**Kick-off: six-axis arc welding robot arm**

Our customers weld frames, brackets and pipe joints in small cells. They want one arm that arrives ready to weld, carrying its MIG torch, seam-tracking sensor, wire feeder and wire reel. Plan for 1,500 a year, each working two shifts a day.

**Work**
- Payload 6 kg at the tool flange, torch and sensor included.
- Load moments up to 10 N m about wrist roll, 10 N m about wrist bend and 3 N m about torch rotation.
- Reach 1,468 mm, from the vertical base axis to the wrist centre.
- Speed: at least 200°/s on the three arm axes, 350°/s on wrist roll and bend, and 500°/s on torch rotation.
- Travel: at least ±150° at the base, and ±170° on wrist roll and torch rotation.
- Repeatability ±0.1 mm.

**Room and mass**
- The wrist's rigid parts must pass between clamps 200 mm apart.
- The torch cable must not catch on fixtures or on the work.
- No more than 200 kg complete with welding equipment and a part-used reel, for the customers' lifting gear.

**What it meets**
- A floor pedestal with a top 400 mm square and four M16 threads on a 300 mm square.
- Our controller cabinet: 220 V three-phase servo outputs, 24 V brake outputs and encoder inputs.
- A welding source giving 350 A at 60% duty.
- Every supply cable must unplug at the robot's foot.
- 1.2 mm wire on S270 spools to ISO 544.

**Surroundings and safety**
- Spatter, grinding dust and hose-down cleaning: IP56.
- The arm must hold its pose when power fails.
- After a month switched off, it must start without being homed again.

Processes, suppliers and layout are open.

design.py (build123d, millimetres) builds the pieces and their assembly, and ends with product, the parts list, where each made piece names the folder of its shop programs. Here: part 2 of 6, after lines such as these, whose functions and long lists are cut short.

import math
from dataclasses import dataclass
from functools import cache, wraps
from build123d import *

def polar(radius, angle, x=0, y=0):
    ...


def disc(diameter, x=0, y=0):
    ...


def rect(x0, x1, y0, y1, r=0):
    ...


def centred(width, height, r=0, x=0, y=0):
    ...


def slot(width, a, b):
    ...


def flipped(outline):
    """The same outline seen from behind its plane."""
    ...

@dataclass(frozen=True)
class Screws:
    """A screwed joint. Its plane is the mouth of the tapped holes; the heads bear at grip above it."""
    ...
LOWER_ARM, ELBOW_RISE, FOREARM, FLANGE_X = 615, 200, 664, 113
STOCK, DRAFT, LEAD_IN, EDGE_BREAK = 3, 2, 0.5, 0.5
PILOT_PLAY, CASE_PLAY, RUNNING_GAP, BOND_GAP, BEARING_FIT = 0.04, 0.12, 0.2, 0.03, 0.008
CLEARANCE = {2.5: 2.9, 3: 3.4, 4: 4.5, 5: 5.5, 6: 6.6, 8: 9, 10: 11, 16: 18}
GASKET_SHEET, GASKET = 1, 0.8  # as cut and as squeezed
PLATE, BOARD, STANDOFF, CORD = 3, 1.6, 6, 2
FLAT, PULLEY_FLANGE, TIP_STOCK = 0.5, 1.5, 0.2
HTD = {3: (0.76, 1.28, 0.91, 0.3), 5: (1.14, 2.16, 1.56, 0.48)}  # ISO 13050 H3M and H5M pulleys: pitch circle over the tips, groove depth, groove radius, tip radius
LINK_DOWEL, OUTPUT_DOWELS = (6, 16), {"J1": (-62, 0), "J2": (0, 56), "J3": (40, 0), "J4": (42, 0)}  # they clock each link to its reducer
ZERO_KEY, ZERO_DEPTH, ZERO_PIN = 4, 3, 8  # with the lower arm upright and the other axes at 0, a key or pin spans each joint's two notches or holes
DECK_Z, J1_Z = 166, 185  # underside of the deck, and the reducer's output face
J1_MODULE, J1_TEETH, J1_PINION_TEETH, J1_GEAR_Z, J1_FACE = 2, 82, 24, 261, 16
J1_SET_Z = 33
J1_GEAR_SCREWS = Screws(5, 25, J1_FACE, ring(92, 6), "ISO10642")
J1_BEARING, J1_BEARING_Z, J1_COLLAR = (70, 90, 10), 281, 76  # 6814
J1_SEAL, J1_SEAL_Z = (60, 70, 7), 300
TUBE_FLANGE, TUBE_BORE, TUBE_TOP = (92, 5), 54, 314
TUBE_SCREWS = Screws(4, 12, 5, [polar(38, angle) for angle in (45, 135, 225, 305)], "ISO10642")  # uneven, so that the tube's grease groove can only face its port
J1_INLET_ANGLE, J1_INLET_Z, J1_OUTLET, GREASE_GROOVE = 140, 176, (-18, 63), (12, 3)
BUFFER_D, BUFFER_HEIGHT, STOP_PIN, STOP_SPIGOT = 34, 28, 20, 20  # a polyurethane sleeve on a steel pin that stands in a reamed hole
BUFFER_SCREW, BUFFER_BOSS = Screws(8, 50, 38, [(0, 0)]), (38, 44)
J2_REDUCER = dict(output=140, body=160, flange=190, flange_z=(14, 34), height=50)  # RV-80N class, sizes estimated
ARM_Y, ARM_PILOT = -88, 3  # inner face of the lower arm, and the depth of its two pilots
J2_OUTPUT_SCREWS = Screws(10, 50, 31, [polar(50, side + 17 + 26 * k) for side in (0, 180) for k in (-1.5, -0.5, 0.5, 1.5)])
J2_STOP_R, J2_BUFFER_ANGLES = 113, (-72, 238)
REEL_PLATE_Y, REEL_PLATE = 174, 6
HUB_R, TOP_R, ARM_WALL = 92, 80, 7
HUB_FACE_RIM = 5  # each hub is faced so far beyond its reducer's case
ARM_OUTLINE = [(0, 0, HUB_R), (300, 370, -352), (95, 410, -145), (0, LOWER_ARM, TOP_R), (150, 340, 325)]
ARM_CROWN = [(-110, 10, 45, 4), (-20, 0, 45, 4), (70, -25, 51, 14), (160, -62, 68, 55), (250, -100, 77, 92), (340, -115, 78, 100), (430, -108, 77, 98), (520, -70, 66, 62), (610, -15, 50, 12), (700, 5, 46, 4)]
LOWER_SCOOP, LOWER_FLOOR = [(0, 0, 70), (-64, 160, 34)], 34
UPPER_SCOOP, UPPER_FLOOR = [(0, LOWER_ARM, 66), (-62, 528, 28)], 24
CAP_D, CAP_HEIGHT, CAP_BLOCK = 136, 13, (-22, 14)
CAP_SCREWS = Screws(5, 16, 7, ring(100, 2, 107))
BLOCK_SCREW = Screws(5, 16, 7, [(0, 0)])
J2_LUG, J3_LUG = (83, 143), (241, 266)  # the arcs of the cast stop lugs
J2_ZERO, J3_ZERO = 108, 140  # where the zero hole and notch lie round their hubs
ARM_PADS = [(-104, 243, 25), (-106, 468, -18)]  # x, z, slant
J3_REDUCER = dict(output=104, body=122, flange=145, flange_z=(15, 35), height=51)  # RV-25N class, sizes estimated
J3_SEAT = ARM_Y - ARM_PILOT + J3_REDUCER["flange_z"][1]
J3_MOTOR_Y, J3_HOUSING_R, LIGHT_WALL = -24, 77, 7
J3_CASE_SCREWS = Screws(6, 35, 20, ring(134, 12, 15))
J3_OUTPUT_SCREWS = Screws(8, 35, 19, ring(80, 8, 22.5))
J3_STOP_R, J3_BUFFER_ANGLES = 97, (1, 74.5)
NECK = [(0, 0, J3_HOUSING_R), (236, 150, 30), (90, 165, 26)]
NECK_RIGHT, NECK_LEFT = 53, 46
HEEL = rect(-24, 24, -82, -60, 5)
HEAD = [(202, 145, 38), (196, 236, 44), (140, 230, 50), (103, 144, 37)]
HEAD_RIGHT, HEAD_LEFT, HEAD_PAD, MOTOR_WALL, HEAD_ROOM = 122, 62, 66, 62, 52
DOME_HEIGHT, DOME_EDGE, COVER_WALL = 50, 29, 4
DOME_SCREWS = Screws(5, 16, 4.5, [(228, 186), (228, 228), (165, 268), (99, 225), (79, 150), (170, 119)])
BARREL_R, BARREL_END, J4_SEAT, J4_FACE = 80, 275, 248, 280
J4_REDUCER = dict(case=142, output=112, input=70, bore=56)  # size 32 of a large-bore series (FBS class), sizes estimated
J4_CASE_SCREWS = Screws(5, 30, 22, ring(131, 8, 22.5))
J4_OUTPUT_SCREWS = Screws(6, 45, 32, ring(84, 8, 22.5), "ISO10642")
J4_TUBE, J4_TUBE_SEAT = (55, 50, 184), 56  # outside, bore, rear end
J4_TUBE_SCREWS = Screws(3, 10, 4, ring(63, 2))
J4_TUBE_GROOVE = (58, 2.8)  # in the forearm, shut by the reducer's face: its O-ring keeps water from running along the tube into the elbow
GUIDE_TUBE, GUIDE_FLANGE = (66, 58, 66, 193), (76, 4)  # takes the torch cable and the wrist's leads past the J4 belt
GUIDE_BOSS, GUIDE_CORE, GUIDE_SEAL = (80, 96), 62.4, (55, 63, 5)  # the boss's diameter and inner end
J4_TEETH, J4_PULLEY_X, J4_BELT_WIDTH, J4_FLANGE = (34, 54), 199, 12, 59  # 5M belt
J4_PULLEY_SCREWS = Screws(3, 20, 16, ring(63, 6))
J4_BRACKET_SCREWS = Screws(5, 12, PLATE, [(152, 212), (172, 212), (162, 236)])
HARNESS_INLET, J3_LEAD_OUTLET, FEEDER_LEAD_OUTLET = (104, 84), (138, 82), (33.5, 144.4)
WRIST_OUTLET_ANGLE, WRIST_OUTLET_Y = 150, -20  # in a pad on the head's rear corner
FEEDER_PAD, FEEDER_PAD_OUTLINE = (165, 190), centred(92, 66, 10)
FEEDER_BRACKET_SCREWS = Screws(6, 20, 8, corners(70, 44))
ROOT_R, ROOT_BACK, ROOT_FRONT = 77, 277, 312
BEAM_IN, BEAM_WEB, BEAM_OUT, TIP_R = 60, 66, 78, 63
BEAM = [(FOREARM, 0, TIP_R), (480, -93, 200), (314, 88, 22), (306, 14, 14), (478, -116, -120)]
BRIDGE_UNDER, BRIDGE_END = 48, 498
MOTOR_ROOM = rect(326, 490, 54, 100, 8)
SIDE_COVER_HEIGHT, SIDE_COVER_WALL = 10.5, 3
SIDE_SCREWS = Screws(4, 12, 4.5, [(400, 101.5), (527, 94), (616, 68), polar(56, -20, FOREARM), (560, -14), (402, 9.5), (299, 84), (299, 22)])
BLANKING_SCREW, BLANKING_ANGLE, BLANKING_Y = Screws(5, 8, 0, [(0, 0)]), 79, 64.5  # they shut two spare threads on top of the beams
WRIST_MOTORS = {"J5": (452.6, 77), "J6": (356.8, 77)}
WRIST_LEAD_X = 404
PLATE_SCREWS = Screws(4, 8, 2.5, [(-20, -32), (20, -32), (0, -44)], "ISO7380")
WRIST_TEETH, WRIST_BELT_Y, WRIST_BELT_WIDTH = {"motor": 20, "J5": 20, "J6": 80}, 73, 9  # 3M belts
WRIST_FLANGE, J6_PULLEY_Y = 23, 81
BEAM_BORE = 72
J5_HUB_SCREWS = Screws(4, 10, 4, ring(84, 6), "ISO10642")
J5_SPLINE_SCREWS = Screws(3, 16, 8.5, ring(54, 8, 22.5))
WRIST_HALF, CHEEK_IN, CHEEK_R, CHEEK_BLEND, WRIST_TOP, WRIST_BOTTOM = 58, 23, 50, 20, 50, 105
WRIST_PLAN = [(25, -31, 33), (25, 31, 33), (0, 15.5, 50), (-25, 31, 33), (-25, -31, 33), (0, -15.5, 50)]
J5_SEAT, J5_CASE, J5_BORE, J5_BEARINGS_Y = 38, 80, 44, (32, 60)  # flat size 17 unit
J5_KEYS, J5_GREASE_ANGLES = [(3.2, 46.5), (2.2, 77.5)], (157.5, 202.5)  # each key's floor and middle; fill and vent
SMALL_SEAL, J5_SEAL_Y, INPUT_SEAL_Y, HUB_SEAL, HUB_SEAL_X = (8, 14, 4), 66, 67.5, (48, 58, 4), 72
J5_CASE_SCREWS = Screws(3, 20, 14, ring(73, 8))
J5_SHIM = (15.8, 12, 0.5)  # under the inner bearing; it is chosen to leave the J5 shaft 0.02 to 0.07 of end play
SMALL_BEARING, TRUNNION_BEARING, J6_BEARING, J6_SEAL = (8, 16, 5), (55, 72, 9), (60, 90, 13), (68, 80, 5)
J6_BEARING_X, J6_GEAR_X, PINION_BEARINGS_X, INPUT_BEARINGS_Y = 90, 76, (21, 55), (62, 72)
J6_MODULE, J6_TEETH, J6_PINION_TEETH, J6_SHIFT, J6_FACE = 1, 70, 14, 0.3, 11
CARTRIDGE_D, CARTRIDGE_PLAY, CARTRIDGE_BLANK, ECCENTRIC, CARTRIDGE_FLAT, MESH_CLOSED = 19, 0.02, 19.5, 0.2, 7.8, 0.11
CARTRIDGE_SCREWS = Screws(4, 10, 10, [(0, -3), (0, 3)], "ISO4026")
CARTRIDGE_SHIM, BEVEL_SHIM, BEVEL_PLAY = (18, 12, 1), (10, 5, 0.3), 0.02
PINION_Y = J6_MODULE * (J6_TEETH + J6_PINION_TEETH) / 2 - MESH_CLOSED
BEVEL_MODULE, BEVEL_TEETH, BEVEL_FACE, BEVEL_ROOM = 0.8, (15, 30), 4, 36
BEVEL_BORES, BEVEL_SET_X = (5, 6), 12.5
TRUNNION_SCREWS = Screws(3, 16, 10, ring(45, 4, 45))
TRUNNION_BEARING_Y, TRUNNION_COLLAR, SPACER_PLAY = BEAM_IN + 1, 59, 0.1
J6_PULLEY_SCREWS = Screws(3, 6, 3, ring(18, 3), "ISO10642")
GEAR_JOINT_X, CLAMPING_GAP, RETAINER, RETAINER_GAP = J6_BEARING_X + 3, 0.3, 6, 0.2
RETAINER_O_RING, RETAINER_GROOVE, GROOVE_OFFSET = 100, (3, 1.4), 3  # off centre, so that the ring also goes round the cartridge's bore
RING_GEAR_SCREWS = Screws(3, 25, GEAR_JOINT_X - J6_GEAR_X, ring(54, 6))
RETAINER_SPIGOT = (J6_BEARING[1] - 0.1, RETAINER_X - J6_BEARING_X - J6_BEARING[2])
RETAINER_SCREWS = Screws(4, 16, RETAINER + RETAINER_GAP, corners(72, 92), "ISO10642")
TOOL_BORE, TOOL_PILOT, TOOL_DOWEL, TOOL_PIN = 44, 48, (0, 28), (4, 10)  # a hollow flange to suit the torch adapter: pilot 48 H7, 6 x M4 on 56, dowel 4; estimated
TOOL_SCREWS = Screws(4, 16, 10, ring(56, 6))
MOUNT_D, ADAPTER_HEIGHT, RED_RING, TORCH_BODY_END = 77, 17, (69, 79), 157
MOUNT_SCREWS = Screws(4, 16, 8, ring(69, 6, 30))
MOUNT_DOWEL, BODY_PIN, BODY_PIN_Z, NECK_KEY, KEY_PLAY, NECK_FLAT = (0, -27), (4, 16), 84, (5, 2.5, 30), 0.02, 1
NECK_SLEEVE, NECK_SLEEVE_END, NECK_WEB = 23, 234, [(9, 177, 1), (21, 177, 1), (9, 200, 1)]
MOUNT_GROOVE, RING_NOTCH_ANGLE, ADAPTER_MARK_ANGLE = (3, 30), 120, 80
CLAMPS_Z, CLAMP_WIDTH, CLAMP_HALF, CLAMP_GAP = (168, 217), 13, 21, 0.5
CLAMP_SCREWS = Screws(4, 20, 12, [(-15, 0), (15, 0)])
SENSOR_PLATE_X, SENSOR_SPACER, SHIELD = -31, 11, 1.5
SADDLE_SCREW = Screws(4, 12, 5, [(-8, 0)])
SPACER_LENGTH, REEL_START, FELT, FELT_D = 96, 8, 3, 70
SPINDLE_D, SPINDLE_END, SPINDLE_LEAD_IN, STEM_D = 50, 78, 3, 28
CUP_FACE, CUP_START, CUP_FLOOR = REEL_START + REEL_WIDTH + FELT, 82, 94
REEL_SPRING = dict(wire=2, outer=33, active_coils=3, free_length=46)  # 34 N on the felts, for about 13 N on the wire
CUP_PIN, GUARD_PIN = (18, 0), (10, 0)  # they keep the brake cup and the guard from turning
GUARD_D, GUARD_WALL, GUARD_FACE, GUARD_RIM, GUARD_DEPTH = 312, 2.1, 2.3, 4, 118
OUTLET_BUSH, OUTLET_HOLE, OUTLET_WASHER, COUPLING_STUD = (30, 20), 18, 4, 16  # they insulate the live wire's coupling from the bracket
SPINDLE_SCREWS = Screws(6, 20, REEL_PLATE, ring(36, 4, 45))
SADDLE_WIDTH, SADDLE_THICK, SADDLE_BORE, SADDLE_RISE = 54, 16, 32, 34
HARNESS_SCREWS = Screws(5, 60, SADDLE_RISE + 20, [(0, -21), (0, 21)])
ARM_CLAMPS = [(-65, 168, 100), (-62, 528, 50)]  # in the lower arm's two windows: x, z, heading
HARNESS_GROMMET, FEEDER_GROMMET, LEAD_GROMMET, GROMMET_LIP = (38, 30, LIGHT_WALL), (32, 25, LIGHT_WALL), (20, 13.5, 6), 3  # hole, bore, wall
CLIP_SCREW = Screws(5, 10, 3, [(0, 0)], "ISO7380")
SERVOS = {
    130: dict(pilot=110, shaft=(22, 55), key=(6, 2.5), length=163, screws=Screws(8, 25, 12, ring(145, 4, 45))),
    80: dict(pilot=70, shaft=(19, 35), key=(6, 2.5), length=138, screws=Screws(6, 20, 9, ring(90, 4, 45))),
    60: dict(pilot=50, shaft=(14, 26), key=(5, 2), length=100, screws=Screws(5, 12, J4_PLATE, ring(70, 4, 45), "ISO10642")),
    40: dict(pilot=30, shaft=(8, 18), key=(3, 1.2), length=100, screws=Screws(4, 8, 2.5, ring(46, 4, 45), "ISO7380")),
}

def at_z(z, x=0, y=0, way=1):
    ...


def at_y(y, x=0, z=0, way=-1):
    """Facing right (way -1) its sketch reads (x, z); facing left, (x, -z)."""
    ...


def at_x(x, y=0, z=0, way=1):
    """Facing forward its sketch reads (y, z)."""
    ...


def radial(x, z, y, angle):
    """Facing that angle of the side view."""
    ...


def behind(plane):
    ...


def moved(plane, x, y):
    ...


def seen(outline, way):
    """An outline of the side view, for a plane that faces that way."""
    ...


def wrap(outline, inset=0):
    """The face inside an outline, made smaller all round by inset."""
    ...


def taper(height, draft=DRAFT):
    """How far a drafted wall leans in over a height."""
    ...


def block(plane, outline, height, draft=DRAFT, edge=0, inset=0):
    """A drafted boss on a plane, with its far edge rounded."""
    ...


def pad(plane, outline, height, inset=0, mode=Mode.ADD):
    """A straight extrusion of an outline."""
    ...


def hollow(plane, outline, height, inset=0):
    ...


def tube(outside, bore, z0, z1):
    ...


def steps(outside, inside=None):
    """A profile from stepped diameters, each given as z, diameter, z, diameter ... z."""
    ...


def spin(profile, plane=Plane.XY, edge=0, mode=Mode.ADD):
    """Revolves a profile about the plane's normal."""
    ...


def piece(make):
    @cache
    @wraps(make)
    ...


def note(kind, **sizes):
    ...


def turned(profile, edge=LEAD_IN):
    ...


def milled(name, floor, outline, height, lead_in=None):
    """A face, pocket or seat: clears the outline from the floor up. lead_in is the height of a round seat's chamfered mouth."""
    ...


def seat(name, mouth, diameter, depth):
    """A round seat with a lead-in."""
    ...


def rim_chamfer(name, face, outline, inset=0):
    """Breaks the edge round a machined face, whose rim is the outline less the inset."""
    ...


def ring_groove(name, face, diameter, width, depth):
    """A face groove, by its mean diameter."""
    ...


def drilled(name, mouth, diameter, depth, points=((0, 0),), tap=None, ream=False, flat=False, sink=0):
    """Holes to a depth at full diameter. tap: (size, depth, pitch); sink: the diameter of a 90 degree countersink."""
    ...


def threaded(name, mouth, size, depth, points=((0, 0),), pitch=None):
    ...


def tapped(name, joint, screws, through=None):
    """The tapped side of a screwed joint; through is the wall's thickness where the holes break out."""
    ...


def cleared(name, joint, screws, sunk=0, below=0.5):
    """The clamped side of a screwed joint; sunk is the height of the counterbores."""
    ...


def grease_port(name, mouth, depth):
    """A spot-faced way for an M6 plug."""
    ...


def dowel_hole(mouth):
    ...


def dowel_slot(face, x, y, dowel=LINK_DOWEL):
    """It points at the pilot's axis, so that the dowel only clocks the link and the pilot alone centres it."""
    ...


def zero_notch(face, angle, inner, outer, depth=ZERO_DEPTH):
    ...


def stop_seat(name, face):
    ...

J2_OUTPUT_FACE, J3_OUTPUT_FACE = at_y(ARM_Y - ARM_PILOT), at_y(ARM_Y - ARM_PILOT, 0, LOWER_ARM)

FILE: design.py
CAP_FACE = at_y(ARM_Y - LOWER_FLOOR)
HUB_FACES = {"J2": (at_y(ARM_Y, way=1), J2_REDUCER), "J3": (at_y(ARM_Y, 0, LOWER_ARM, 1), J3_REDUCER)}
WINDOW_FACES = [Plane(at_y(ARM_Y - ARM_WALL, x, z).location * Rot(0, 0, heading)) for x, z, heading in ARM_CLAMPS]
ARM_PAD_Y = ARM_Y - 77
ARM_PAD_FACE = at_y(ARM_PAD_Y - 1, *ARM_PADS[1][:2])


def arm_crown(inset=0):
    """All that lies under the arm's crowned outer side."""
    sections = []
    for z, x, height, fall in ARM_CROWN:
        top = ARM_Y - height + inset
        a, b, c, d = (Vector(x - 160, top + fall, z), Vector(x + 160, top + fall, z), Vector(x + 160, 0, z), Vector(x - 160, 0, z))
        sections.append(Wire([Edge.make_bezier(a, Vector(x, top - fall, z), b), Edge.make_line(b, c), Edge.make_line(c, d), Edge.make_line(d, a)]))
    return Solid.make_loft(sections)


def arc_lug(radius, angles, z):
    ends = [(*polar(radius, angle, 0, z), 10) for angle in angles]
    return [ends[0], (0, z, radius + 9.9), ends[1], (0, z, 10.1 - radius)]


@cache
def lower_arm_form():
    with BuildPart() as form:
        add(block(at_y(ARM_Y), ARM_OUTLINE, 90))
        add(arm_crown(), mode=Mode.INTERSECT)
        fillet(form.faces().sort_by(SortBy.AREA)[-2:].sort_by(Axis.Y)[0].edges(), 7)
        for x, z, slant in ARM_PADS:
            add(block(at_y(ARM_PAD_Y + 12), slot(14, polar(17, slant, x, z), polar(-17, slant, x, z)), 13, 5))
        inner = at_y(ARM_Y, way=1)
        add(block(inner, flipped(arc_lug(J2_STOP_R, J2_LUG, 0)), BUFFER_HEIGHT, 1.5, 2))
        add(block(inner, flipped(arc_lug(J3_STOP_R, J3_LUG, LOWER_ARM)), BUFFER_HEIGHT, 1.5, 2))
        add([block(face, disc(size["body"] + 2 * HUB_FACE_RIM), STOCK, 5) for face, size in HUB_FACES.values()])
        for scoop, floor in ((LOWER_SCOOP, LOWER_FLOOR), (UPPER_SCOOP, UPPER_FLOOR)):
            add(block(at_y(ARM_Y - floor - 2), scoop, 70, -6), mode=Mode.SUBTRACT)
    return form.part


@cache
def lower_arm_room():
    with BuildPart() as room:
        add(block(at_y(ARM_Y - ARM_WALL), ARM_OUTLINE, 80, inset=ARM_WALL + 1))
        add(arm_crown(ARM_WALL + 1), mode=Mode.INTERSECT)
        hollow(at_y(0), disc(2 * HUB_R - 6), 200)
        hollow(CAP_FACE.offset(2 - ARM_WALL), rect(-200, 100, 0, 135), 80)
        hollow(at_y(0), disc(2 * TOP_R + 6, 0, LOWER_ARM), 200)
    return room.part


@piece
def make_lower_arm():
    with BuildPart() as arm:
        add(lower_arm_form())
        add(lower_arm_room(), mode=Mode.SUBTRACT)
        for face in WINDOW_FACES:
            tapped("clamp screws", behind(face.offset(-ARM_WALL)), HARNESS_SCREWS, through=ARM_WALL)
        for axis, (face, size) in HUB_FACES.items():
            milled(f"{axis} hub face", face, disc(size["body"] + 2 * HUB_FACE_RIM + 4), STOCK)
            seat(f"{axis} output pilot", face, size["output"], ARM_PILOT)
        for face, (x, z) in ((J2_OUTPUT_FACE, OUTPUT_DOWELS["J2"]), (J3_OUTPUT_FACE, OUTPUT_DOWELS["J3"])):
            dowel_slot(behind(face), x, -z)
        drilled("zero hole", at_y(ARM_Y + BUFFER_HEIGHT, *polar(J2_STOP_R, J2_ZERO), 1), ZERO_PIN, 12, ream=True)
        zero_notch(at_y(ARM_Y, 0, LOWER_ARM, 1), -J3_ZERO, J3_HOUSING_R - 1.5, TOP_R + 8)
        milled("cap face", CAP_FACE, disc(CAP_D + 2), 2)
        cleared("J2 output screws", J2_OUTPUT_FACE, J2_OUTPUT_SCREWS)
        tapped("cap screws", CAP_FACE, CAP_SCREWS)
        tapped("pad clip screw", ARM_PAD_FACE, CLIP_SCREW, through=13)
        drilled("J2 grease way", CAP_FACE, 9, LOWER_FLOOR, tap=(10, 10, 1))
        milled("J3 screw face", J3_OUTPUT_FACE.offset(J3_OUTPUT_SCREWS.grip), disc(100), 4)
        cleared("J3 output screws", J3_OUTPUT_FACE, J3_OUTPUT_SCREWS)
        drilled("J3 grease way", J3_OUTPUT_FACE.offset(J3_OUTPUT_SCREWS.grip), 9, UPPER_FLOOR, tap=(10, 10, 1))
    return arm.part


# ---------------------------------------------------------------- elbow

J3_CASE_FACE, J3_MOTOR_FACE = at_y(J3_SEAT), at_y(J3_MOTOR_Y, way=1)
J3_BUFFER_FACES = [at_y(J3_SEAT, *polar(J3_STOP_R, angle)) for angle in J3_BUFFER_ANGLES]
J4_CASE_FACE, DOME_FACE, J4_BRACKET_FACE = at_x(J4_SEAT, 0, ELBOW_RISE), at_y(-HEAD_RIGHT), at_y(-MOTOR_WALL)
FEEDER_FACE = at_y(HEAD_PAD, *FEEDER_PAD, 1)
HEAD_CLIP_FACE = Plane(Pos(190, 0, HEAD[1][1] + HEAD[1][2]) * Rot(DRAFT, 0, 0) * Pos(0, -72))
FRONT_CLIP_FACE = Plane(Pos(HEAD[0][0] + HEAD[0][2], 0, 154) * Rot(0, 0, -DRAFT) * at_x(0, -82).location)
J3_VENT = radial(2 - J3_HOUSING_R, 0, J3_MOTOR_Y - 9, 180)
FEEDER_LEAD_FACE = radial(*FEEDER_LEAD_OUTLET, 0, 135.6)
WRIST_LEAD_FACE = Plane(radial(*HEAD[2][:2], 0, WRIST_OUTLET_ANGLE).offset(HEAD[2][2] + 1).location * Rot(0, -DRAFT, 0) * Pos(WRIST_OUTLET_Y, 0))
DOME_WELLS = (0, 0, 90, 165, 180, 270)  # the way each screw's well opens
HEAD_TAPER = taper(HEAD_RIGHT)


@cache
def elbow_form():
    right, left = at_y(0), at_y(0, way=1)
    with BuildPart() as form:
        add([block(right, NECK, NECK_RIGHT, edge=14), block(left, flipped(NECK), NECK_LEFT, edge=22)])
        add([block(right, HEAD, HEAD_RIGHT + STOCK), block(left, flipped(HEAD), HEAD_LEFT, edge=24)])
        add(block(Plane(at_y(0, *HEAD[2][:2]).location * Rot(0, 0, WRIST_OUTLET_ANGLE)), rect(10, HEAD[2][2] + 1, -17, 17, 3), 17 - WRIST_OUTLET_Y, edge=1))
        add([block(right, HEEL, NECK_RIGHT - 8, edge=3), block(left, flipped(HEEL), 16, edge=3)])
        spin([(0, GUIDE_TUBE[2] - 2), (GUIDE_BOSS[0], GUIDE_TUBE[2]), (GUIDE_BOSS[0], 125), (0, 125)], at_x(0, 0, ELBOW_RISE))
        barrel = wrap([(BARREL_END + STOCK + 3, 0, 0), (BARREL_END + STOCK, BARREL_R - 1, 0), (222, BARREL_R - 28, 30), (165, 50, 0), (165, 0, 0)])
        revolve(at_z(ELBOW_RISE) * barrel, Axis((0, 0, ELBOW_RISE), (1, 0, 0)))
        add(block(at_y(-30), disc(J3_REDUCER["flange"] + 5), STOCK - 30 - J3_SEAT))
        add([block(face.offset(J3_SEAT), disc(BUFFER_BOSS[0] + 2), STOCK - J3_SEAT) for face in J3_BUFFER_FACES])
        add(block(FEEDER_FACE.offset(-12), FEEDER_PAD_OUTLINE, 12 + STOCK, 5))
        add(block(J3_MOTOR_FACE.offset(STOCK), disc(122), 70, -3), mode=Mode.SUBTRACT)
    return form.part


@cache
def elbow_room():
    wall = LIGHT_WALL
    with BuildPart() as motor_room:
        add(block(J4_BRACKET_FACE.offset(2), HEAD, 80, inset=wall + 2))
        for p in DOME_SCREWS.points:
            hollow(J4_BRACKET_FACE, disc(14, *p), 90)
    with BuildPart() as room:
        add([block(at_y(0), NECK, NECK_RIGHT - wall, edge=10, inset=wall), block(at_y(0, way=1), flipped(NECK), NECK_LEFT - wall, edge=15, inset=wall)])
        hollow(at_y(60), disc(2 * J3_HOUSING_R + 2), 120)
        for face in J3_BUFFER_FACES:
            hollow(face.offset(-BUFFER_BOSS[1]), disc(BUFFER_BOSS[0]), BUFFER_BOSS[1] + 4)
        split(bisect_by=at_x(225), keep=Keep.BOTTOM)
        add([block(at_y(0, way=way), seen(HEAD, way), HEAD_ROOM, edge=14, inset=wall + 2) for way in (-1, 1)])
        add(motor_room.part)
        hollow(at_x(40, 0, ELBOW_RISE), disc(GUIDE_BOSS[0] - 1), GUIDE_BOSS[1] - 40)
        hollow(at_x(40, 0, ELBOW_RISE), disc(GUIDE_BOSS[0] + 2 * wall), GUIDE_TUBE[2] + wall - 40)
        spin(steps((25, GUIDE_BOSS[0] + 2, GUIDE_TUBE[2] + 0.5, GUIDE_CORE, 120)), at_x(0, 0, ELBOW_RISE))
        pad(at_x(200, 0, ELBOW_RISE), disc(114), J4_SEAT + STOCK - 200)
        pad(J4_CASE_FACE.offset(STOCK), disc(J4_REDUCER["case"] - 2 * STOCK), 50)
        pad(at_y(-30), rect(194, 220, 134, 236, 6), 40)
        pad(at_y(-30), [(118, 206, 10), (130, 206, 10), (134, 246, 13), (118, 240, 10)], 40)
    return room.part


@piece
def make_elbow():
    nose, tail, servo = at_x(BARREL_END, 0, ELBOW_RISE), at_x(GUIDE_TUBE[2] - 1, 0, ELBOW_RISE), SERVOS[80]
    with BuildPart() as elbow:
        add(elbow_form())
        add(elbow_room(), mode=Mode.SUBTRACT)
        milled("cover face", DOME_FACE, rect(45, 260, 88, 300, 45), STOCK)
        tapped("cover screws", DOME_FACE, DOME_SCREWS)
        milled("J4 bracket face", J4_BRACKET_FACE, rect(134, 198, 128, 254, 10.5), 2)
        tapped("J4 bracket screws", J4_BRACKET_FACE, J4_BRACKET_SCREWS, through=10)
        milled("J3 case face", J3_CASE_FACE, disc(J3_REDUCER["flange"] + 9), STOCK)
        seat("J3 case pilot", J3_CASE_FACE, J3_REDUCER["body"], 18)
        milled("J3 motor pilot", at_y(J3_MOTOR_Y + 1), disc(servo["pilot"]), J3_MOTOR_Y - J3_SEAT - 17)
        tapped("J3 case screws", J3_CASE_FACE, J3_CASE_SCREWS)
        tapped("J3 motor screws", J3_CASE_FACE.offset(-18), servo["screws"], through=J3_MOTOR_Y + STOCK - J3_SEAT - 18)
        for face in J3_BUFFER_FACES:
            stop_seat("J3 buffer", face)
        zero_notch(J3_CASE_FACE, J3_ZERO, J3_HOUSING_R - 1.5, J3_HOUSING_R + 2)
        milled("harness inlet", at_y(LIGHT_WALL + 2 - NECK_RIGHT), disc(HARNESS_GROMMET[0], *HARNESS_INLET), LIGHT_WALL + 3)
        milled("J3 motor face", J3_MOTOR_FACE, disc(116), STOCK)
        drilled("J3 lead outlet", at_y(NECK_LEFT, *J3_LEAD_OUTLET, 1), LEAD_GROMMET[0], LIGHT_WALL + 2)
        milled("feeder pad", FEEDER_FACE, centred(100, 74, 11), 17)
        tapped("feeder bracket screws", FEEDER_FACE, FEEDER_BRACKET_SCREWS, through=14)
        milled("barrel end", nose, disc(2 * BARREL_R + 10), STOCK + 1)
        seat("J4 reducer seat", nose, J4_REDUCER["case"], BARREL_END - J4_SEAT)
        tapped("J4 case screws", J4_CASE_FACE, J4_CASE_SCREWS)
        zero_notch(nose, 0, ROOT_R - 1, BARREL_R + 3)
        milled("guide tube seat", tail, disc(GUIDE_TUBE[0]), GUIDE_BOSS[1] - GUIDE_TUBE[2] + 6)
        for face in (HEAD_CLIP_FACE, FRONT_CLIP_FACE):
            tapped("head clip screw", face, CLIP_SCREW, through=LIGHT_WALL + 1)
        drilled("feeder lead outlet", FEEDER_LEAD_FACE.offset(1), FEEDER_GROMMET[0], LIGHT_WALL + 4, flat=True)
        drilled("wrist lead outlet", WRIST_LEAD_FACE.offset(1), LEAD_GROMMET[0], LIGHT_WALL + 8)
        drilled("vent", J3_VENT.offset(2), 5, J3_HOUSING_R + 2 - servo["pilot"] / 2, tap=(6, 11, 1))
        rim_chamfer("cover face", DOME_FACE, HEAD, HEAD_TAPER)
        rim_chamfer("J3 case face", J3_CASE_FACE, disc(J3_REDUCER["flange"] + 3))
        for face in J3_BUFFER_FACES:
            rim_chamfer("J3 buffer boss", face, disc(BUFFER_BOSS[0] + 2), taper(-J3_SEAT))
        rim_chamfer("barrel end", nose, disc(2 * BARREL_R - 2))
    return elbow.part


@cache
def elbow_cover_form():
    """Skin and room of the dome over the J4 motor. Its sealing face is z = 0."""
    with BuildPart() as room:
        add(block(at_z(-2), HEAD, DOME_HEIGHT + 2 - COVER_WALL, edge=DOME_EDGE - COVER_WALL - 1, inset=HEAD_TAPER + COVER_WALL))
        add([block(at_z(-2), slot(16, p, polar(15, angle, *p)), DOME_HEIGHT, -1.5) for p, angle in zip(DOME_SCREWS.points, DOME_WELLS)], mode=Mode.SUBTRACT)
    with BuildPart() as skin:
        add(block(at_z(-2), HEAD, DOME_HEIGHT + 2, edge=DOME_EDGE - 1, inset=HEAD_TAPER))
        for p, angle in zip(DOME_SCREWS.points, DOME_WELLS):
            add(block(at_z(DOME_SCREWS.grip - GASKET), slot(10, p, polar(15, angle, *p)), DOME_HEIGHT, -1.5), mode=Mode.SUBTRACT)
    return skin.part, room.part


@piece
def make_elbow_cover():
    skin, room = elbow_cover_form()
    with BuildPart() as cover:
        add(skin)
        add(room, mode=Mode.SUBTRACT)
        milled("sealing face", at_z(0, way=-1), flipped(rect(45, 260, 88, 300, 45)), 2)
        cleared("cover screws", at_z(-GASKET), DOME_SCREWS, below=-GASKET)
    return cover.part


# ---------------------------------------------------------------- forearm


def beam_plane(side, y, x=0, z=0):
    """A plane on the right (-1) or left (1) beam, facing out."""
    return at_y(side * y, x, z, side)


def sided(screws, side):
    """A screw pattern of the side view, for that side's plane."""
    return Screws(screws.size, screws.length, screws.grip, [(x, -side * z) for x, z in screws.points], screws.kind)


WRIST_SIDES = {"J5": -1, "J6": 1}
BEAM_TAPER = taper(BEAM_OUT, 1.5)
BLANKING_FACES = [radial(*polar(BEAM[1][2] + 0.45, BLANKING_ANGLE, *BEAM[1][:2]), side * BLANKING_Y, BLANKING_ANGLE) for side in (-1, 1)]

@cache
def forearm_form():
    """Root, bridge and both beams, before the gap between the beams is cored out."""
    gusset = [(300, -90, 10), (404, -84, -84), (395, 20, 12), (300, 90, 10), (250, 90, 10), (250, -90, 10)]
    with BuildPart() as sides:
        add([block(beam_plane(side, 0), seen(gusset, side), 90) for side in (-1, 1)])
    with BuildPart() as form:
        spin([(0, ROOT_BACK - 6), (2 * ROOT_R, ROOT_BACK - STOCK), (2 * ROOT_R - 12, 420), (0, 420)], at_x(0))
        add(sides.part, mode=Mode.INTERSECT)
        add([block(beam_plane(side, 0), seen(BEAM, side), BEAM_OUT + 2, 1.5, inset=-BEAM_TAPER) for side in (-1, 1)])
        for side in (-1, 1):
            floor = beam_plane(side, BEAM_WEB + 1.5)
            with BuildPart(mode=Mode.SUBTRACT):
                add(block(floor, seen(BEAM, side), 20, -3, inset=6))
                add([block(floor, disc(13, *p), 20, 3) for p in sided(SIDE_SCREWS, side).points], mode=Mode.SUBTRACT)
        add(block(beam_plane(1, BEAM_WEB, FOREARM), disc(BEAM_BORE + 14), 6, 5))
    return form.part


@cache
def forearm_rooms():
    """The gap between the beams with the root's bore, and the motor room in the bridge."""
    gap = [(760, -100, 0), (760, 130, 0), (BRIDGE_END - 8, 130, 0), (BRIDGE_END - 14, BRIDGE_UNDER + 16, -16), (ROOT_FRONT + 3, BRIDGE_UNDER - 3, 3), (ROOT_FRONT, -100, 0)]
    with BuildPart() as between:
        pad(at_y(BEAM_IN), gap, 2 * BEAM_IN)
        pad(at_x(ROOT_BACK - 25), disc(J4_TUBE_SEAT - 2 * STOCK), 80)
    with BuildPart() as motors:
        pad(at_y(BEAM_WEB + 4), MOTOR_ROOM, 2 * BEAM_WEB + 8)
        for side in (-1, 1):
            hollow(beam_plane(side, BEAM_IN, *SIDE_SCREWS.points[0]), disc(14), 20)
    return between.part, motors.part


@piece
def make_forearm():
    back = at_x(ROOT_BACK, way=-1)
    with BuildPart() as forearm:
        add(forearm_form())
        add(list(forearm_rooms()), mode=Mode.SUBTRACT)
        milled("root face", back, disc(2 * ROOT_R + 12), 6)
        seat("J4 output pilot", back, J4_REDUCER["output"], J4_FACE - ROOT_BACK)
        milled("cable tube pilot", at_x(ROOT_FRONT + 1, way=-1), disc(J4_TUBE_SEAT), ROOT_FRONT + 1 - J4_FACE)
        seat("O-ring seat", at_x(J4_FACE, way=-1), *J4_TUBE_GROOVE)
        dowel_hole(moved(at_x(J4_FACE, way=-1), *OUTPUT_DOWELS["J4"]))
        zero_notch(back, 0, ROOT_R - 1, ROOT_R + 3)
        drilled("zero hole", at_z(-TIP_R - 1, FOREARM, 1 - BEAM_WEB, -1), ZERO_KEY, 6, ream=True)
        for face in BLANKING_FACES:
            tapped("spare thread", face, BLANKING_SCREW)
        cleared("J4 output screws", at_x(J4_FACE), J4_OUTPUT_SCREWS)
        tapped("cable tube screws", at_x(ROOT_FRONT), J4_TUBE_SCREWS)
        drilled("motor lead inlet", at_z(BRIDGE_UNDER, WRIST_LEAD_X, way=-1), LEAD_GROMMET[0], 8)
        for axis, side in WRIST_SIDES.items():
            plate = beam_plane(side, BEAM_WEB, *WRIST_MOTORS[axis])
            milled("cover face", beam_plane(side, BEAM_OUT), seen(rect(265, 750, -90, 135, 45), side), 2)
            tapped("cover screws", beam_plane(side, BEAM_OUT), sided(SIDE_SCREWS, side))
            milled("motor plate face", plate, seen(rect(-34, 34, -55, 23.5, 5.5), side), 1.5)
            tapped("motor plate screws", plate, sided(PLATE_SCREWS, side), through=BEAM_WEB - BEAM_IN)
        hub, bearing = beam_plane(-1, BEAM_WEB, FOREARM), beam_plane(1, BEAM_WEB + 4, FOREARM)
        milled("J5 hub face", hub, disc(98), 1.5)
        seat("J5 hub seat", hub, BEAM_BORE - BEARING_FIT, BEAM_WEB - BEAM_IN + 1)
        tapped("J5 hub screws", hub, J5_HUB_SCREWS, through=BEAM_WEB - BEAM_IN)
        milled("bearing boss", bearing, disc(BEAM_BORE + 20), 2)
        seat("trunnion bearing seat", bearing, BEAM_BORE - BEARING_FIT, BEAM_WEB - BEAM_IN + 5)
    return forearm.part


@cache
def side_cover_form(side):
    """Skin and room of a beam's cover. Its sealing face is z = 0."""
    floor, outline = at_z(-1.5), seen(BEAM, side)
    with BuildPart() as room:
        add(block(floor, outline, SIDE_COVER_HEIGHT + 1.5 - SIDE_COVER_WALL, 4, 3, inset=4))
        add([block(floor, disc(13, *p), SIDE_COVER_HEIGHT, -4) for p in sided(SIDE_SCREWS, side).points], mode=Mode.SUBTRACT)
    with BuildPart() as skin:
        add(block(floor, outline, SIDE_COVER_HEIGHT + 1.5, 4, 6))
        add([block(at_z(SIDE_SCREWS.grip - GASKET), disc(7.6, *p), 8, -2) for p in sided(SIDE_SCREWS, side).points], mode=Mode.SUBTRACT)
    return skin.part, room.part


@piece
def make_side_cover(side):
    skin, room = side_cover_form(side)
    with BuildPart() as cover:
        add(skin)
        add(room, mode=Mode.SUBTRACT)
        milled("sealing face", at_z(0, way=-1), seen(rect(265, 750, -90, 135, 45), -side), 1.5)
        cleared("cover screws", at_z(-GASKET), sided(SIDE_SCREWS, side), below=-GASKET)
    return cover.part


# ---------------------------------------------------------------- wrist housing

J5_CASE_FACE, TRUNNION_FACE, RETAINER_FACE = at_y(-J5_SEAT), at_y(WRIST_HALF, way=1), at_x(WRIST_BOTTOM)
CARTRIDGE_FACE, J6_GREASE = at_z(-CARTRIDGE_FLAT, 40, PINION_Y, -1), at_z(61, 72)
# New grease goes in over the ring gear, passes the pinion, flows on into the bevel room, and drives the old out behind the left cheek.
J6_PASSAGE, J6_VENT = at_x(HUB_SEAL_X, 31.5, -12), radial(-42, 0, PINION_Y, 180)
J5_GREASE = [radial(*polar(CHEEK_R - 2, angle), -(CHEEK_IN + J5_SEAT) / 2, angle) for angle in J5_GREASE_ANGLES]


@cache
def wrist_form():
    right_cheek = [(0, 0, CHEEK_R), (66, -44, 8), (66, 44, 8)]
    left_cheek = [(-24, 24, 20), (-24, -24, 20), (66, -40, 8), (66, 40, 8)]
    with BuildPart() as form:
        add(block(at_x(WRIST_BOTTOM + 2, way=-1), WRIST_PLAN, WRIST_BOTTOM + 2 - WRIST_TOP, 1.5, 18))
        add(block(at_y(-CHEEK_IN), right_cheek, 26, edge=3))
        fillet(form.edges(Select.NEW).filter_by(lambda edge: (edge @ 0.5).Y < -CHEEK_IN - 0.1), CHEEK_BLEND)
        add(block(at_y(-46), disc(2 * CHEEK_R + 10), WRIST_HALF + 2 - 46))
        add(block(at_y(CHEEK_IN, way=1), flipped(left_cheek), WRIST_HALF - 3 - CHEEK_IN, edge=3))
        add(block(at_y(50, way=1), disc(70), WRIST_HALF + 2 - 50, 5))
        spin([(0, 2), (10, 3), (17, 9), (20, 66), (0, 66)], at_x(0, 38, 42))
    return form.part


@cache
def wrist_room():
    with BuildPart() as room:
        spin(steps((30, TOOL_BORE - 4, HUB_SEAL_X - 1, 52, J6_GEAR_X, 72, J6_BEARING_X + 2, 84, 140)), at_x(0))
    return room.part


@piece
def make_wrist_housing():
    right, floor = at_y(-WRIST_HALF), PINION_BEARINGS_X[0] - CARTRIDGE_SHIM[2]
    bearing_depth = J5_SEAT - J5_BEARINGS_Y[0] + J5_SHIM[2]
    with BuildPart() as wrist:
        add(wrist_form())
        add(wrist_room(), mode=Mode.SUBTRACT)
        milled("retainer face", RETAINER_FACE, centred(140, 150, 45), 2)
        drilled("cartridge seat", at_x(WRIST_BOTTOM, PINION_Y, ECCENTRIC), CARTRIDGE_D, WRIST_BOTTOM - floor, ream=True, flat=True)
        drilled("pinion shaft way", at_x(floor, PINION_Y), 13.5, 8)
        seat("J6 bearing seat", RETAINER_FACE, J6_BEARING[1] - BEARING_FIT, WRIST_BOTTOM - J6_BEARING_X)
        milled("ring gear room", at_x(HUB_SEAL_X), disc(79), J6_BEARING_X - HUB_SEAL_X)
        seat("hub seal seat", at_x(HUB_SEAL_X), *HUB_SEAL[1:])
        milled("hub room", at_x(HUB_SEAL_X - 7), disc(HUB_SEAL[0] + 2), 3)
        milled("cable way", at_x(WRIST_TOP - 1), disc(TOOL_BORE + 1), HUB_SEAL_X - WRIST_TOP - 6)
        tapped("retainer screws", RETAINER_FACE, RETAINER_SCREWS)
        milled("right face", right, disc(2 * CHEEK_R + 20), 2)
        seat("J5 reducer seat", right, J5_CASE, WRIST_HALF - J5_SEAT)
        seat("J5 shaft bearing seat", J5_CASE_FACE, SMALL_BEARING[1], bearing_depth)
        drilled("bearing relief", J5_CASE_FACE.offset(-bearing_depth), 13.5, 1.5, flat=True)
        tapped("J5 case screws", J5_CASE_FACE, J5_CASE_SCREWS)
        milled("trunnion face", TRUNNION_FACE, disc(84), 2)
        seat("bevel room", TRUNNION_FACE, BEVEL_ROOM, WRIST_HALF - CHEEK_IN - 4)
        tapped("trunnion screws", TRUNNION_FACE, TRUNNION_SCREWS)
        drilled("cartridge screw ways", CARTRIDGE_FACE.offset(40), CLEARANCE[CARTRIDGE_SCREWS.size], 28, CARTRIDGE_SCREWS.points)
        threaded("cartridge screws", CARTRIDGE_FACE.offset(12), CARTRIDGE_SCREWS.size, 14, CARTRIDGE_SCREWS.points)
        drilled("zero hole", at_z(-CHEEK_R - 5, 0, 6 - WRIST_HALF, -1), ZERO_KEY, 6, ream=True)
        drilled("J5 grease inlets", J5_CASE_FACE, 5.5, 10.5, [polar(12.5, angle) for angle in J5_GREASE_ANGLES])
        for mouth in J5_GREASE:
            drilled("J5 grease way", mouth.offset(2), 5, CHEEK_R - 12.5, tap=(6, 11, 1))
        grease_port("J6 grease way", J6_GREASE, 26)
        drilled("J6 grease passage", J6_PASSAGE, 6, 60)
        drilled("J6 vent", J6_VENT.offset(2), 5, 28, tap=(6, 11, 1))
    return wrist.part


# ---------------------------------------------------------------- gears, pulleys and shafts


def gear_outline(module, teeth, shift, backlash):
    """Involute teeth of 20 degrees, the first on +X."""
    pressure, pitch_r = math.radians(20), module * teeth / 2
    base, tip, root = pitch_r * math.cos(pressure), pitch_r + module * (1 + shift), pitch_r - module * (1.25 - shift)
    involute = lambda r: math.tan(a := math.acos(min(1, base / r))) - a
    half = lambda r: math.degrees((module * (math.pi / 2 + 2 * shift * math.tan(pressure)) - backlash) / (2 * pitch_r) + involute(pitch_r) - involute(r))
    low, top, edges = max(base, root), tip + 0.24 * module, []
    for k in range(teeth):
        middle = 360 * k / teeth
        rising, falling = ([polar(r, middle + side * half(r)) for r in (root, low, (2 * low + top) / 3, top)] for side in (-1, 1))
        edges += [Edge.make_three_point_arc(*rising[1:]), Edge.make_line(rising[3], falling[3]), Edge.make_three_point_arc(*falling[:0:-1])]
        edges += [Edge.make_line(*flank[:2]) for flank in (rising, falling) if low > root]
        edges.append(Edge.make_line(falling[0], polar(root, middle + 360 / teeth - half(root))))
    return Wire(edges)


def hobbed(module, teeth, z0, z1, shift=0):
    backlash = round(0.05 * module, 2)
    gaps = Face(Wire.make_circle(module * (teeth / 2 + 4)), [gear_outline(module, teeth, shift, backlash)])
    extrude(at_z(z0) * gaps, z1 - z0, dir=(0, 0, 1), mode=Mode.SUBTRACT)
    note("hob", module=module, teeth=teeth, shift=shift, backlash=backlash, z=(z0, z1))


def keyway(bore, width, z0, z1):
    hollow(at_z(z0), rect(0, bore / 2 + 0.47 * width, -width / 2, width / 2), z1 - z0)
    note("broach", width=width, to=bore / 2 + 0.47 * width, z=(z0, z1))


def flat(diameter, z0, z1):
    """A driving flat on a shaft's +X side."""
    milled("flat", at_x(diameter / 2 - FLAT), rect(-8, 8, z0, z1, 2), FLAT + 0.1)


def pulley_diameter(teeth, pitch):
    """Over the teeth, for an HTD belt."""
    return round(teeth * pitch / math.pi - HTD[pitch][0], 2)


def pulley_teeth(teeth, pitch, z0, z1):
    """Round HTD grooves with rounded tips, the first on +X."""
    (_, depth, groove, tip), rim = HTD[pitch], pulley_diameter(teeth, pitch) / 2
    half = math.degrees(math.asin((1.03 * groove + tip) / (rim - tip)))
    one = [(rim - tip, -half, tip), (rim - depth + groove, 0, -groove), (rim - tip, half, tip)]
    outline = [(*polar(radius, 360 * k / teeth + angle), r) for k in range(teeth) for radius, angle, r in one]
    extrude(at_z(z0) * pierced(disc(2 * rim + 2), [outline]), z1 - z0, dir=(0, 0, 1), mode=Mode.SUBTRACT)
    for plane in (at_z((z0 + z1) / 2, way=way).offset(-0.2) for way in (1, -1)):
        note("teeth", name="belt teeth", plane=plane, outline=outline, height=(z1 - z0) / 2 + 0.2, teeth=teeth, groove=groove)


@piece
def make_j1_centre_gear():
    """Its collar is the shoulder for the bearing's inner ring."""
    top = J1_BEARING_Z - J1_GEAR_Z
    with BuildPart() as gear:
        turned(steps((0, J1_MODULE * (J1_TEETH + 2), J1_FACE, J1_COLLAR, top), (0, J1_BEARING[0], top)))
        cleared("gear screws", Plane.XY, J1_GEAR_SCREWS)
        hobbed(J1_MODULE, J1_TEETH, 0, J1_FACE)
    return gear.part


@piece
def make_j1_pinion():
    bore, face, hub, length = SERVOS[130]["shaft"][0], J1_FACE + 2, 40, 44
    with BuildPart() as pinion:
        turned(steps((0, J1_MODULE * (J1_PINION_TEETH + 2), face, hub, length), (0, bore, length)))
        keyway(bore, SERVOS[130]["key"][0], 0, length)
        threaded("set screw", at_x(hub / 2, 0, J1_SET_Z), 5, 8)
        hobbed(J1_MODULE, J1_PINION_TEETH, 0, face)
    return pinion.part


@piece
def make_j4_pulley():
    width = J4_PULLEY_SCREWS.grip
    with BuildPart() as pulley:
        turned(steps((0, pulley_diameter(J4_TEETH[1], 5) + TIP_STOCK, width + 2), (0, J4_REDUCER["bore"], width, J4_REDUCER["input"], width + 2)), 0.3)
        cleared("pulley screws", at_z(width, way=-1), J4_PULLEY_SCREWS)
        pulley_teeth(J4_TEETH[1], 5, 0, width + 2)
    return pulley.part


@piece
def make_j6_pulley():
    """A bell that reaches back over the trunnion's nose."""
    start, end = WRIST_BELT_Y - 1, J6_PULLEY_Y + J6_PULLEY_SCREWS.grip
    with BuildPart() as pulley:
        turned(steps((start, pulley_diameter(WRIST_TEETH["J6"], 3) + TIP_STOCK, end), (start, 64, J6_PULLEY_Y, SMALL_BEARING[0], end)), 0.3)
        cleared("pulley screws", at_z(J6_PULLEY_Y), J6_PULLEY_SCREWS)
        drilled("access holes", at_z(end), 13, 4, TRUNNION_SCREWS.points)
        pulley_teeth(WRIST_TEETH["J6"], 3, start, end)
    return pulley.part


@piece
def make_j5_shaft():
    d, width = SMALL_BEARING[0], SMALL_BEARING[2]
    inner, outer = J5_BEARINGS_Y
    with BuildPart() as shaft:
        turned(steps((inner, d + BEARING_FIT, inner + width, 10 - BOND_GAP, J5_SEAT + 14, 12, 56, 10, outer, d + BEARING_FIT, J5_SEAL_Y + SMALL_SEAL[2], d - 0.02, 84)), 0.3)
        for floor, middle in J5_KEYS:
            milled("key seat", at_x(floor), slot(3, (0, middle - 2.5), (0, middle + 2.5)), 1.8)
    return shaft.part


@piece
def make_j6_input_shaft():
    d, width = SMALL_BEARING[0], SMALL_BEARING[2]
    inner, outer = INPUT_BEARINGS_Y
    with BuildPart() as shaft:
        turned(steps((51, BEVEL_BORES[0] - BOND_GAP, inner, d + BEARING_FIT, outer + width, 10, J6_PULLEY_Y - 3, 25, J6_PULLEY_Y, d - PILOT_PLAY, J6_PULLEY_Y + 2.5)), 0.3)
        flat(BEVEL_BORES[0], 48, inner - 1)
        tapped("pulley screws", at_z(J6_PULLEY_Y), J6_PULLEY_SCREWS, through=3)
    return shaft.part


@piece
def make_j6_pinion_shaft():
    d, width = SMALL_BEARING[0], SMALL_BEARING[2]
    teeth = (J6_GEAR_X - 1, J6_GEAR_X + J6_FACE + 1)
    with BuildPart() as shaft:
        turned(steps((5, BEVEL_BORES[1] - BOND_GAP, PINION_BEARINGS_X[0], d + BEARING_FIT, PINION_BEARINGS_X[1] + width, 10.4, teeth[0], J6_MODULE * (J6_PINION_TEETH + 2 + 2 * J6_SHIFT), teeth[1])), 0.3)
        flat(BEVEL_BORES[1], BEVEL_SET_X - 3, BEVEL_SET_X + 3)
        hobbed(J6_MODULE, J6_PINION_TEETH, *teeth, J6_SHIFT)
    return shaft.part


@piece
def make_j6_ring_gear():
    top, end = HUB_SEAL_X - 6, GEAR_JOINT_X - CLAMPING_GAP
    with BuildPart() as gear:
        turned(steps((top, HUB_SEAL[0], J6_GEAR_X, J6_MODULE * (J6_TEETH + 2 - 2 * J6_SHIFT), J6_GEAR_X + J6_FACE, 66, J6_BEARING_X, J6_BEARING[0] - 0.02, end), (top, TOOL_BORE, end)))
        cleared("gear screws", at_z(GEAR_JOINT_X, way=-1), RING_GEAR_SCREWS)
        hobbed(J6_MODULE, J6_TEETH, J6_GEAR_X, J6_GEAR_X + J6_FACE, -J6_SHIFT)
    return gear.part


# ---------------------------------------------------------------- turned pieces


@piece
def make_j1_cable_tube():
    length, (wide, deep) = TUBE_TOP - J1_Z + TUBE_FLANGE[1], GREASE_GROOVE
    with BuildPart() as part:
        turned(steps((0, TUBE_FLANGE[0] - PILOT_PLAY, TUBE_FLANGE[1], J1_SEAL[0], length), (0, TUBE_BORE, length)), 1)
        cleared("flange screws", Plane.XY, TUBE_SCREWS)
        milled("grease groove", at_x(J1_SEAL[0] / 2 + LEAD_IN, 0, TUBE_FLANGE[1]), slot(2 * deep, (deep - wide / 2, 0), (wide / 2 - deep, 0)), (TUBE_FLANGE[0] - J1_SEAL[0]) / 2)
    return part.part


@piece
def make_j4_cable_tube():
    (outside, bore, start), land, end = J4_TUBE, J4_FACE + J4_TUBE_GROOVE[1], ROOT_FRONT + J4_TUBE_SCREWS.grip
    with BuildPart() as part:
        turned([(outside, start), (outside, land), *steps((land + 2, J4_TUBE_SEAT - 0.15, ROOT_FRONT, 70, end), (start, bore, end))], 0.6)
        cleared("flange screws", at_z(ROOT_FRONT), J4_TUBE_SCREWS)
    return part.part


@piece
def make_guide_tube():
    """It stands still in the elbow, and its lip seal runs on the J4 cable tube."""
    (outside, bore, shoulder, end), (flange, thick) = GUIDE_TUBE, GUIDE_FLANGE
    with BuildPart() as part:
        turned(steps((shoulder - thick, flange, shoulder, outside - 2 * BOND_GAP, end), (shoulder - thick, bore, end - GUIDE_SEAL[2], GUIDE_SEAL[1], end)))
    return part.part


@piece
def make_stop_pin():
    with BuildPart() as pin:
        turned(steps((-STOP_SPIGOT, STOP_PIN - BOND_GAP, BUFFER_HEIGHT)), 0.8)
        cleared("buffer screw", at_z(-STOP_SPIGOT), BUFFER_SCREW, sunk=STOP_SPIGOT + BUFFER_HEIGHT - BUFFER_SCREW.grip)
    return pin.part


@piece
def make_shoulder_cap():
    with BuildPart() as cap:
        turned([(0, 0), (CAP_D, 0), (CAP_D, CAP_HEIGHT - 2), (CAP_D - 6, CAP_HEIGHT), (0, CAP_HEIGHT)])
        drilled("hub screw wells", at_z(CAP_HEIGHT), 17.5, CAP_HEIGHT + 1, J2_OUTPUT_SCREWS.points)
        cleared("cap screws", Plane.XY, CAP_SCREWS, sunk=CAP_HEIGHT - CAP_SCREWS.grip)
        tapped("tie block screw", at_z(CAP_HEIGHT, *CAP_BLOCK), BLOCK_SCREW, through=CAP_HEIGHT)
    return cap.part


@piece
def make_j5_hub():
    face = BEAM_WEB + J5_HUB_SCREWS.grip
    with BuildPart() as hub:
        outside = (WRIST_HALF - 3, J5_BORE - PILOT_PLAY, WRIST_HALF, BEAM_BORE - PILOT_PLAY, BEAM_WEB, 96, face)
        turned(steps(outside, (WRIST_HALF - 3, SMALL_BEARING[1], J5_BEARINGS_Y[1] + SMALL_BEARING[2], 12.5, J5_SEAL_Y, SMALL_SEAL[1], face)))
        cleared("spline screws", at_z(WRIST_HALF), J5_SPLINE_SCREWS, sunk=face - WRIST_HALF - J5_SPLINE_SCREWS.grip)
        cleared("hub screws", at_z(BEAM_WEB), J5_HUB_SCREWS)
    return hub.part


@piece
def make_wrist_trunnion():
    inner, outer = INPUT_BEARINGS_Y
    start, collar, end, bore = WRIST_HALF - 3, WRIST_BELT_Y - 1.5, outer + SMALL_BEARING[2], SMALL_BEARING[1]
    with BuildPart() as trunnion:
        outside = (start, BEVEL_ROOM - PILOT_PLAY, WRIST_HALF, TRUNNION_BEARING[0] + BEARING_FIT, BEAM_WEB + 4, TRUNNION_COLLAR, collar, 24, end)
        turned(steps(outside, (start, bore, inner + SMALL_BEARING[2], SMALL_SEAL[1], outer, bore, end)), 0.4)
        cleared("trunnion screws", at_z(WRIST_HALF), TRUNNION_SCREWS, sunk=collar - WRIST_HALF - TRUNNION_SCREWS.grip)
    return trunnion.part


@piece
def make_trunnion_spacer():
    """It keeps the bearing's inner ring at the trunnion's collar, and is short enough to let the trunnion seat on the wrist housing."""
    with BuildPart() as spacer:
        turned(tube(TRUNNION_COLLAR, TRUNNION_BEARING[0] + SPACER_PLAY, 0, TRUNNION_BEARING_Y - WRIST_HALF - SPACER_PLAY), 0)
    return spacer.part


@piece
def make_pinion_cartridge():
    (start, second), (_, bore, width) = PINION_BEARINGS_X, SMALL_BEARING
    end, middle = second + width, CARTRIDGE_FACE.origin.X
    with BuildPart() as cartridge:
        turned(steps((start, CARTRIDGE_BLANK, end), (start, bore, start + width, 12.5, second, bore, end)), 0.6)
        milled("flat", at_y(-CARTRIDGE_FLAT), rect(-12, 12, middle - 3, middle + 3, 2), 2)
        pad(at_z(start), disc(CARTRIDGE_D - CARTRIDGE_PLAY, 0, ECCENTRIC), end - start, mode=Mode.INTERSECT)
    return cartridge.part


@piece
def make_tool_flange():
    start = GEAR_JOINT_X
    with BuildPart() as flange:
        turned(steps((start, J6_BEARING[0] + BEARING_FIT, J6_BEARING_X + J6_BEARING[2], J6_SEAL[0], FLANGE_X), (start, TOOL_BORE, FLANGE_X - 3, TOOL_PILOT, FLANGE_X)))
        tapped("gear screws", at_z(start, way=-1).rotated((0, 0, 90)), RING_GEAR_SCREWS)
        tapped("tool screws", at_z(FLANGE_X), TOOL_SCREWS)
        drilled("dowel hole", at_z(FLANGE_X), 4, 6, [TOOL_DOWEL], ream=True)
    return flange.part


@piece
def make_torch_adapter():
    with BuildPart() as adapter:
        turned(steps((-2.5, TOOL_PILOT - PILOT_PLAY, 0, MOUNT_D, ADAPTER_HEIGHT), (-2.5, TOOL_BORE, ADAPTER_HEIGHT)))
        cleared("tool screws", Plane.XY, TOOL_SCREWS, sunk=ADAPTER_HEIGHT - TOOL_SCREWS.grip)
        tapped("mount screws", at_z(ADAPTER_HEIGHT), MOUNT_SCREWS)
        dowel_slot(at_z(0, way=-1), TOOL_DOWEL[0], -TOOL_DOWEL[1], TOOL_PIN)
        zero_notch(at_z(0, way=-1), 90, MOUNT_D / 2 - 0.5, MOUNT_D / 2 + 3)
        drilled("mount dowel", at_z(ADAPTER_HEIGHT), TOOL_PIN[0], TOOL_PIN[1] / 2 + 1, [MOUNT_DOWEL], ream=True)
        milled("setting mark", at_z(ADAPTER_HEIGHT - 10), slot(4, *(polar(MOUNT_D / 2 + out, ADAPTER_MARK_ANGLE) for out in (3, 1))), 10)
    return adapter.part


@piece
def make_sensor_spacer():
    with BuildPart() as spacer:
        turned(tube(10, CLEARANCE[4], 0, SENSOR_SPACER), 0.3)
    return spacer.part


@piece
def make_reel_spindle():
    shoulder, nose = REEL_START - FELT, SPINDLE_END - SPINDLE_LEAD_IN
    with BuildPart() as spindle:
        turned([(0, 0), (FELT_D, 0), (FELT_D, shoulder), (SPINDLE_D, shoulder), (SPINDLE_D, nose), (SPINDLE_D - 4, SPINDLE_END), (STEM_D, SPINDLE_END), (STEM_D, GUARD_DEPTH), (0, GUARD_DEPTH)])
        tapped("spindle screws", at_z(0, way=-1), SPINDLE_SCREWS)
        threaded("knob thread", at_z(GUARD_DEPTH), 10, 22)
        drilled("cup pin", at_z(SPINDLE_END), 4, 11, [CUP_PIN], ream=True)
        drilled("guard pin", at_z(GUARD_DEPTH), 4, 9, [GUARD_PIN], ream=True)
    return spindle.part


@piece
def make_brake_cup():
    """It slides on the spindle's stem, centres the spool's outer end, and passes the spring's push to the felts."""
    end = CUP_FACE + 3
    with BuildPart() as cup:
        turned(steps((CUP_START, SPINDLE_D, CUP_FACE, FELT_D, end), (CUP_START, STEM_D + RUNNING_GAP, CUP_FLOOR, REEL_SPRING["outer"] + 1, end)), 1)
        drilled("pin hole", at_z(CUP_START, *CUP_PIN, -1), 4.5, 11)
    return cup.part


@piece
def make_reel_spring():
    outer = REEL_SPRING["outer"]
    with BuildPart() as spring:
        spin(tube(outer, outer - 2 * REEL_SPRING["wire"], 0, GUARD_DEPTH - CUP_FLOOR))
    return spring.part


@piece
def make_outlet_bush():
    """Its mouth is a funnel for the wire."""
    (head, length), shank, bore = OUTLET_BUSH, OUTLET_HOLE - 0.1, 11
    with BuildPart() as bush:
        turned([(head - 6, -length), (head, -length), (head, -REEL_PLATE), (shank, -REEL_PLATE), (shank, -CLAMPING_GAP), (bore, -CLAMPING_GAP), (bore, 6 - length)])
        threaded("coupling thread", at_z(-CLAMPING_GAP), 12, length - 3, pitch=1)
    return bush.part


@piece
def make_outlet_washer():
    with BuildPart() as washer:
        turned(tube(OUTLET_BUSH[0], 12.5, 0, OUTLET_WASHER), 0)
    return washer.part


# ---------------------------------------------------------------- milled, sawn, formed and moulded pieces


def profiled(name, floor, outline, height):
    """The piece's milled outside."""
    pad(floor, outline, height)
    note("contour", name=name, plane=floor.offset(-0.5), outline=outline, height=height + 0.5)


@piece
def make_bearing_retainer():
    thick, spigot = RETAINER, RETAINER_SPIGOT[1]
    nose = at_z(-spigot, way=-1)
    with BuildPart() as retainer:
        profiled("outline", at_z(thick, way=-1), WRIST_PLAN, thick)
        pad(at_z(0, way=-1), disc(RETAINER_SPIGOT[0]), spigot)
        seat("seal seat", nose, J6_SEAL[1], spigot + J6_SEAL[2])
        milled("flange way", at_z(thick + 0.5, way=-1), disc(J6_SEAL[0] + 2), 1.5)
        ring_groove("O-ring groove", at_z(0, GROOVE_OFFSET, way=-1), RETAINER_O_RING + CORD, *RETAINER_GROOVE)
        cleared("retainer screws", at_z(-RETAINER_GAP), RETAINER_SCREWS)
        zero_notch(at_z(thick), -90, 43, 49, 1)
    return retainer.part


@piece
def make_tie_block():
    with BuildPart() as part:
        profiled("outline", Plane.XY, centred(20, 18, 2), 13)
        cleared("block screw", Plane.XY, BLOCK_SCREW, sunk=13 - BLOCK_SCREW.grip)
    return part.part


def clamp_half(low, high):
    """A block of a harness clamp, whose foot is z = 0; the bundle runs along X."""
    floor = at_x(-SADDLE_THICK / 2)
    with BuildPart() as half:
        profiled("outline", floor, rect(-SADDLE_WIDTH / 2, SADDLE_WIDTH / 2, low, high, 1), SADDLE_THICK)
        milled("insert seat", floor.offset(-0.5), disc(SADDLE_BORE, 0, SADDLE_RISE), SADDLE_THICK + 0.5)
        drilled("clamp screws", at_z(high), CLEARANCE[HARNESS_SCREWS.size], high - low + 0.5, HARNESS_SCREWS.points)
    return half.part


@piece
def make_harness_saddle():
    return clamp_half(0, SADDLE_RISE)


@piece
def make_harness_cap():
    return clamp_half(SADDLE_RISE, HARNESS_SCREWS.grip)


@piece
def make_neck_saddle():
    floor = at_z(-CLAMP_WIDTH / 2)
    with BuildPart() as saddle:
        profiled("outline", floor, rect(SENSOR_PLATE_X, CLAMP_HALF, -16, -CLAMP_GAP, 1), CLAMP_WIDTH)
        milled("neck seat", floor.offset(-0.5), disc(NECK_SLEEVE), CLAMP_WIDTH + 0.5)
        tapped("clamp screws", at_y(-CLAMP_GAP, way=1), CLAMP_SCREWS)
        tapped("plate screw", at_x(SENSOR_PLATE_X, way=-1), SADDLE_SCREW)
    return saddle.part
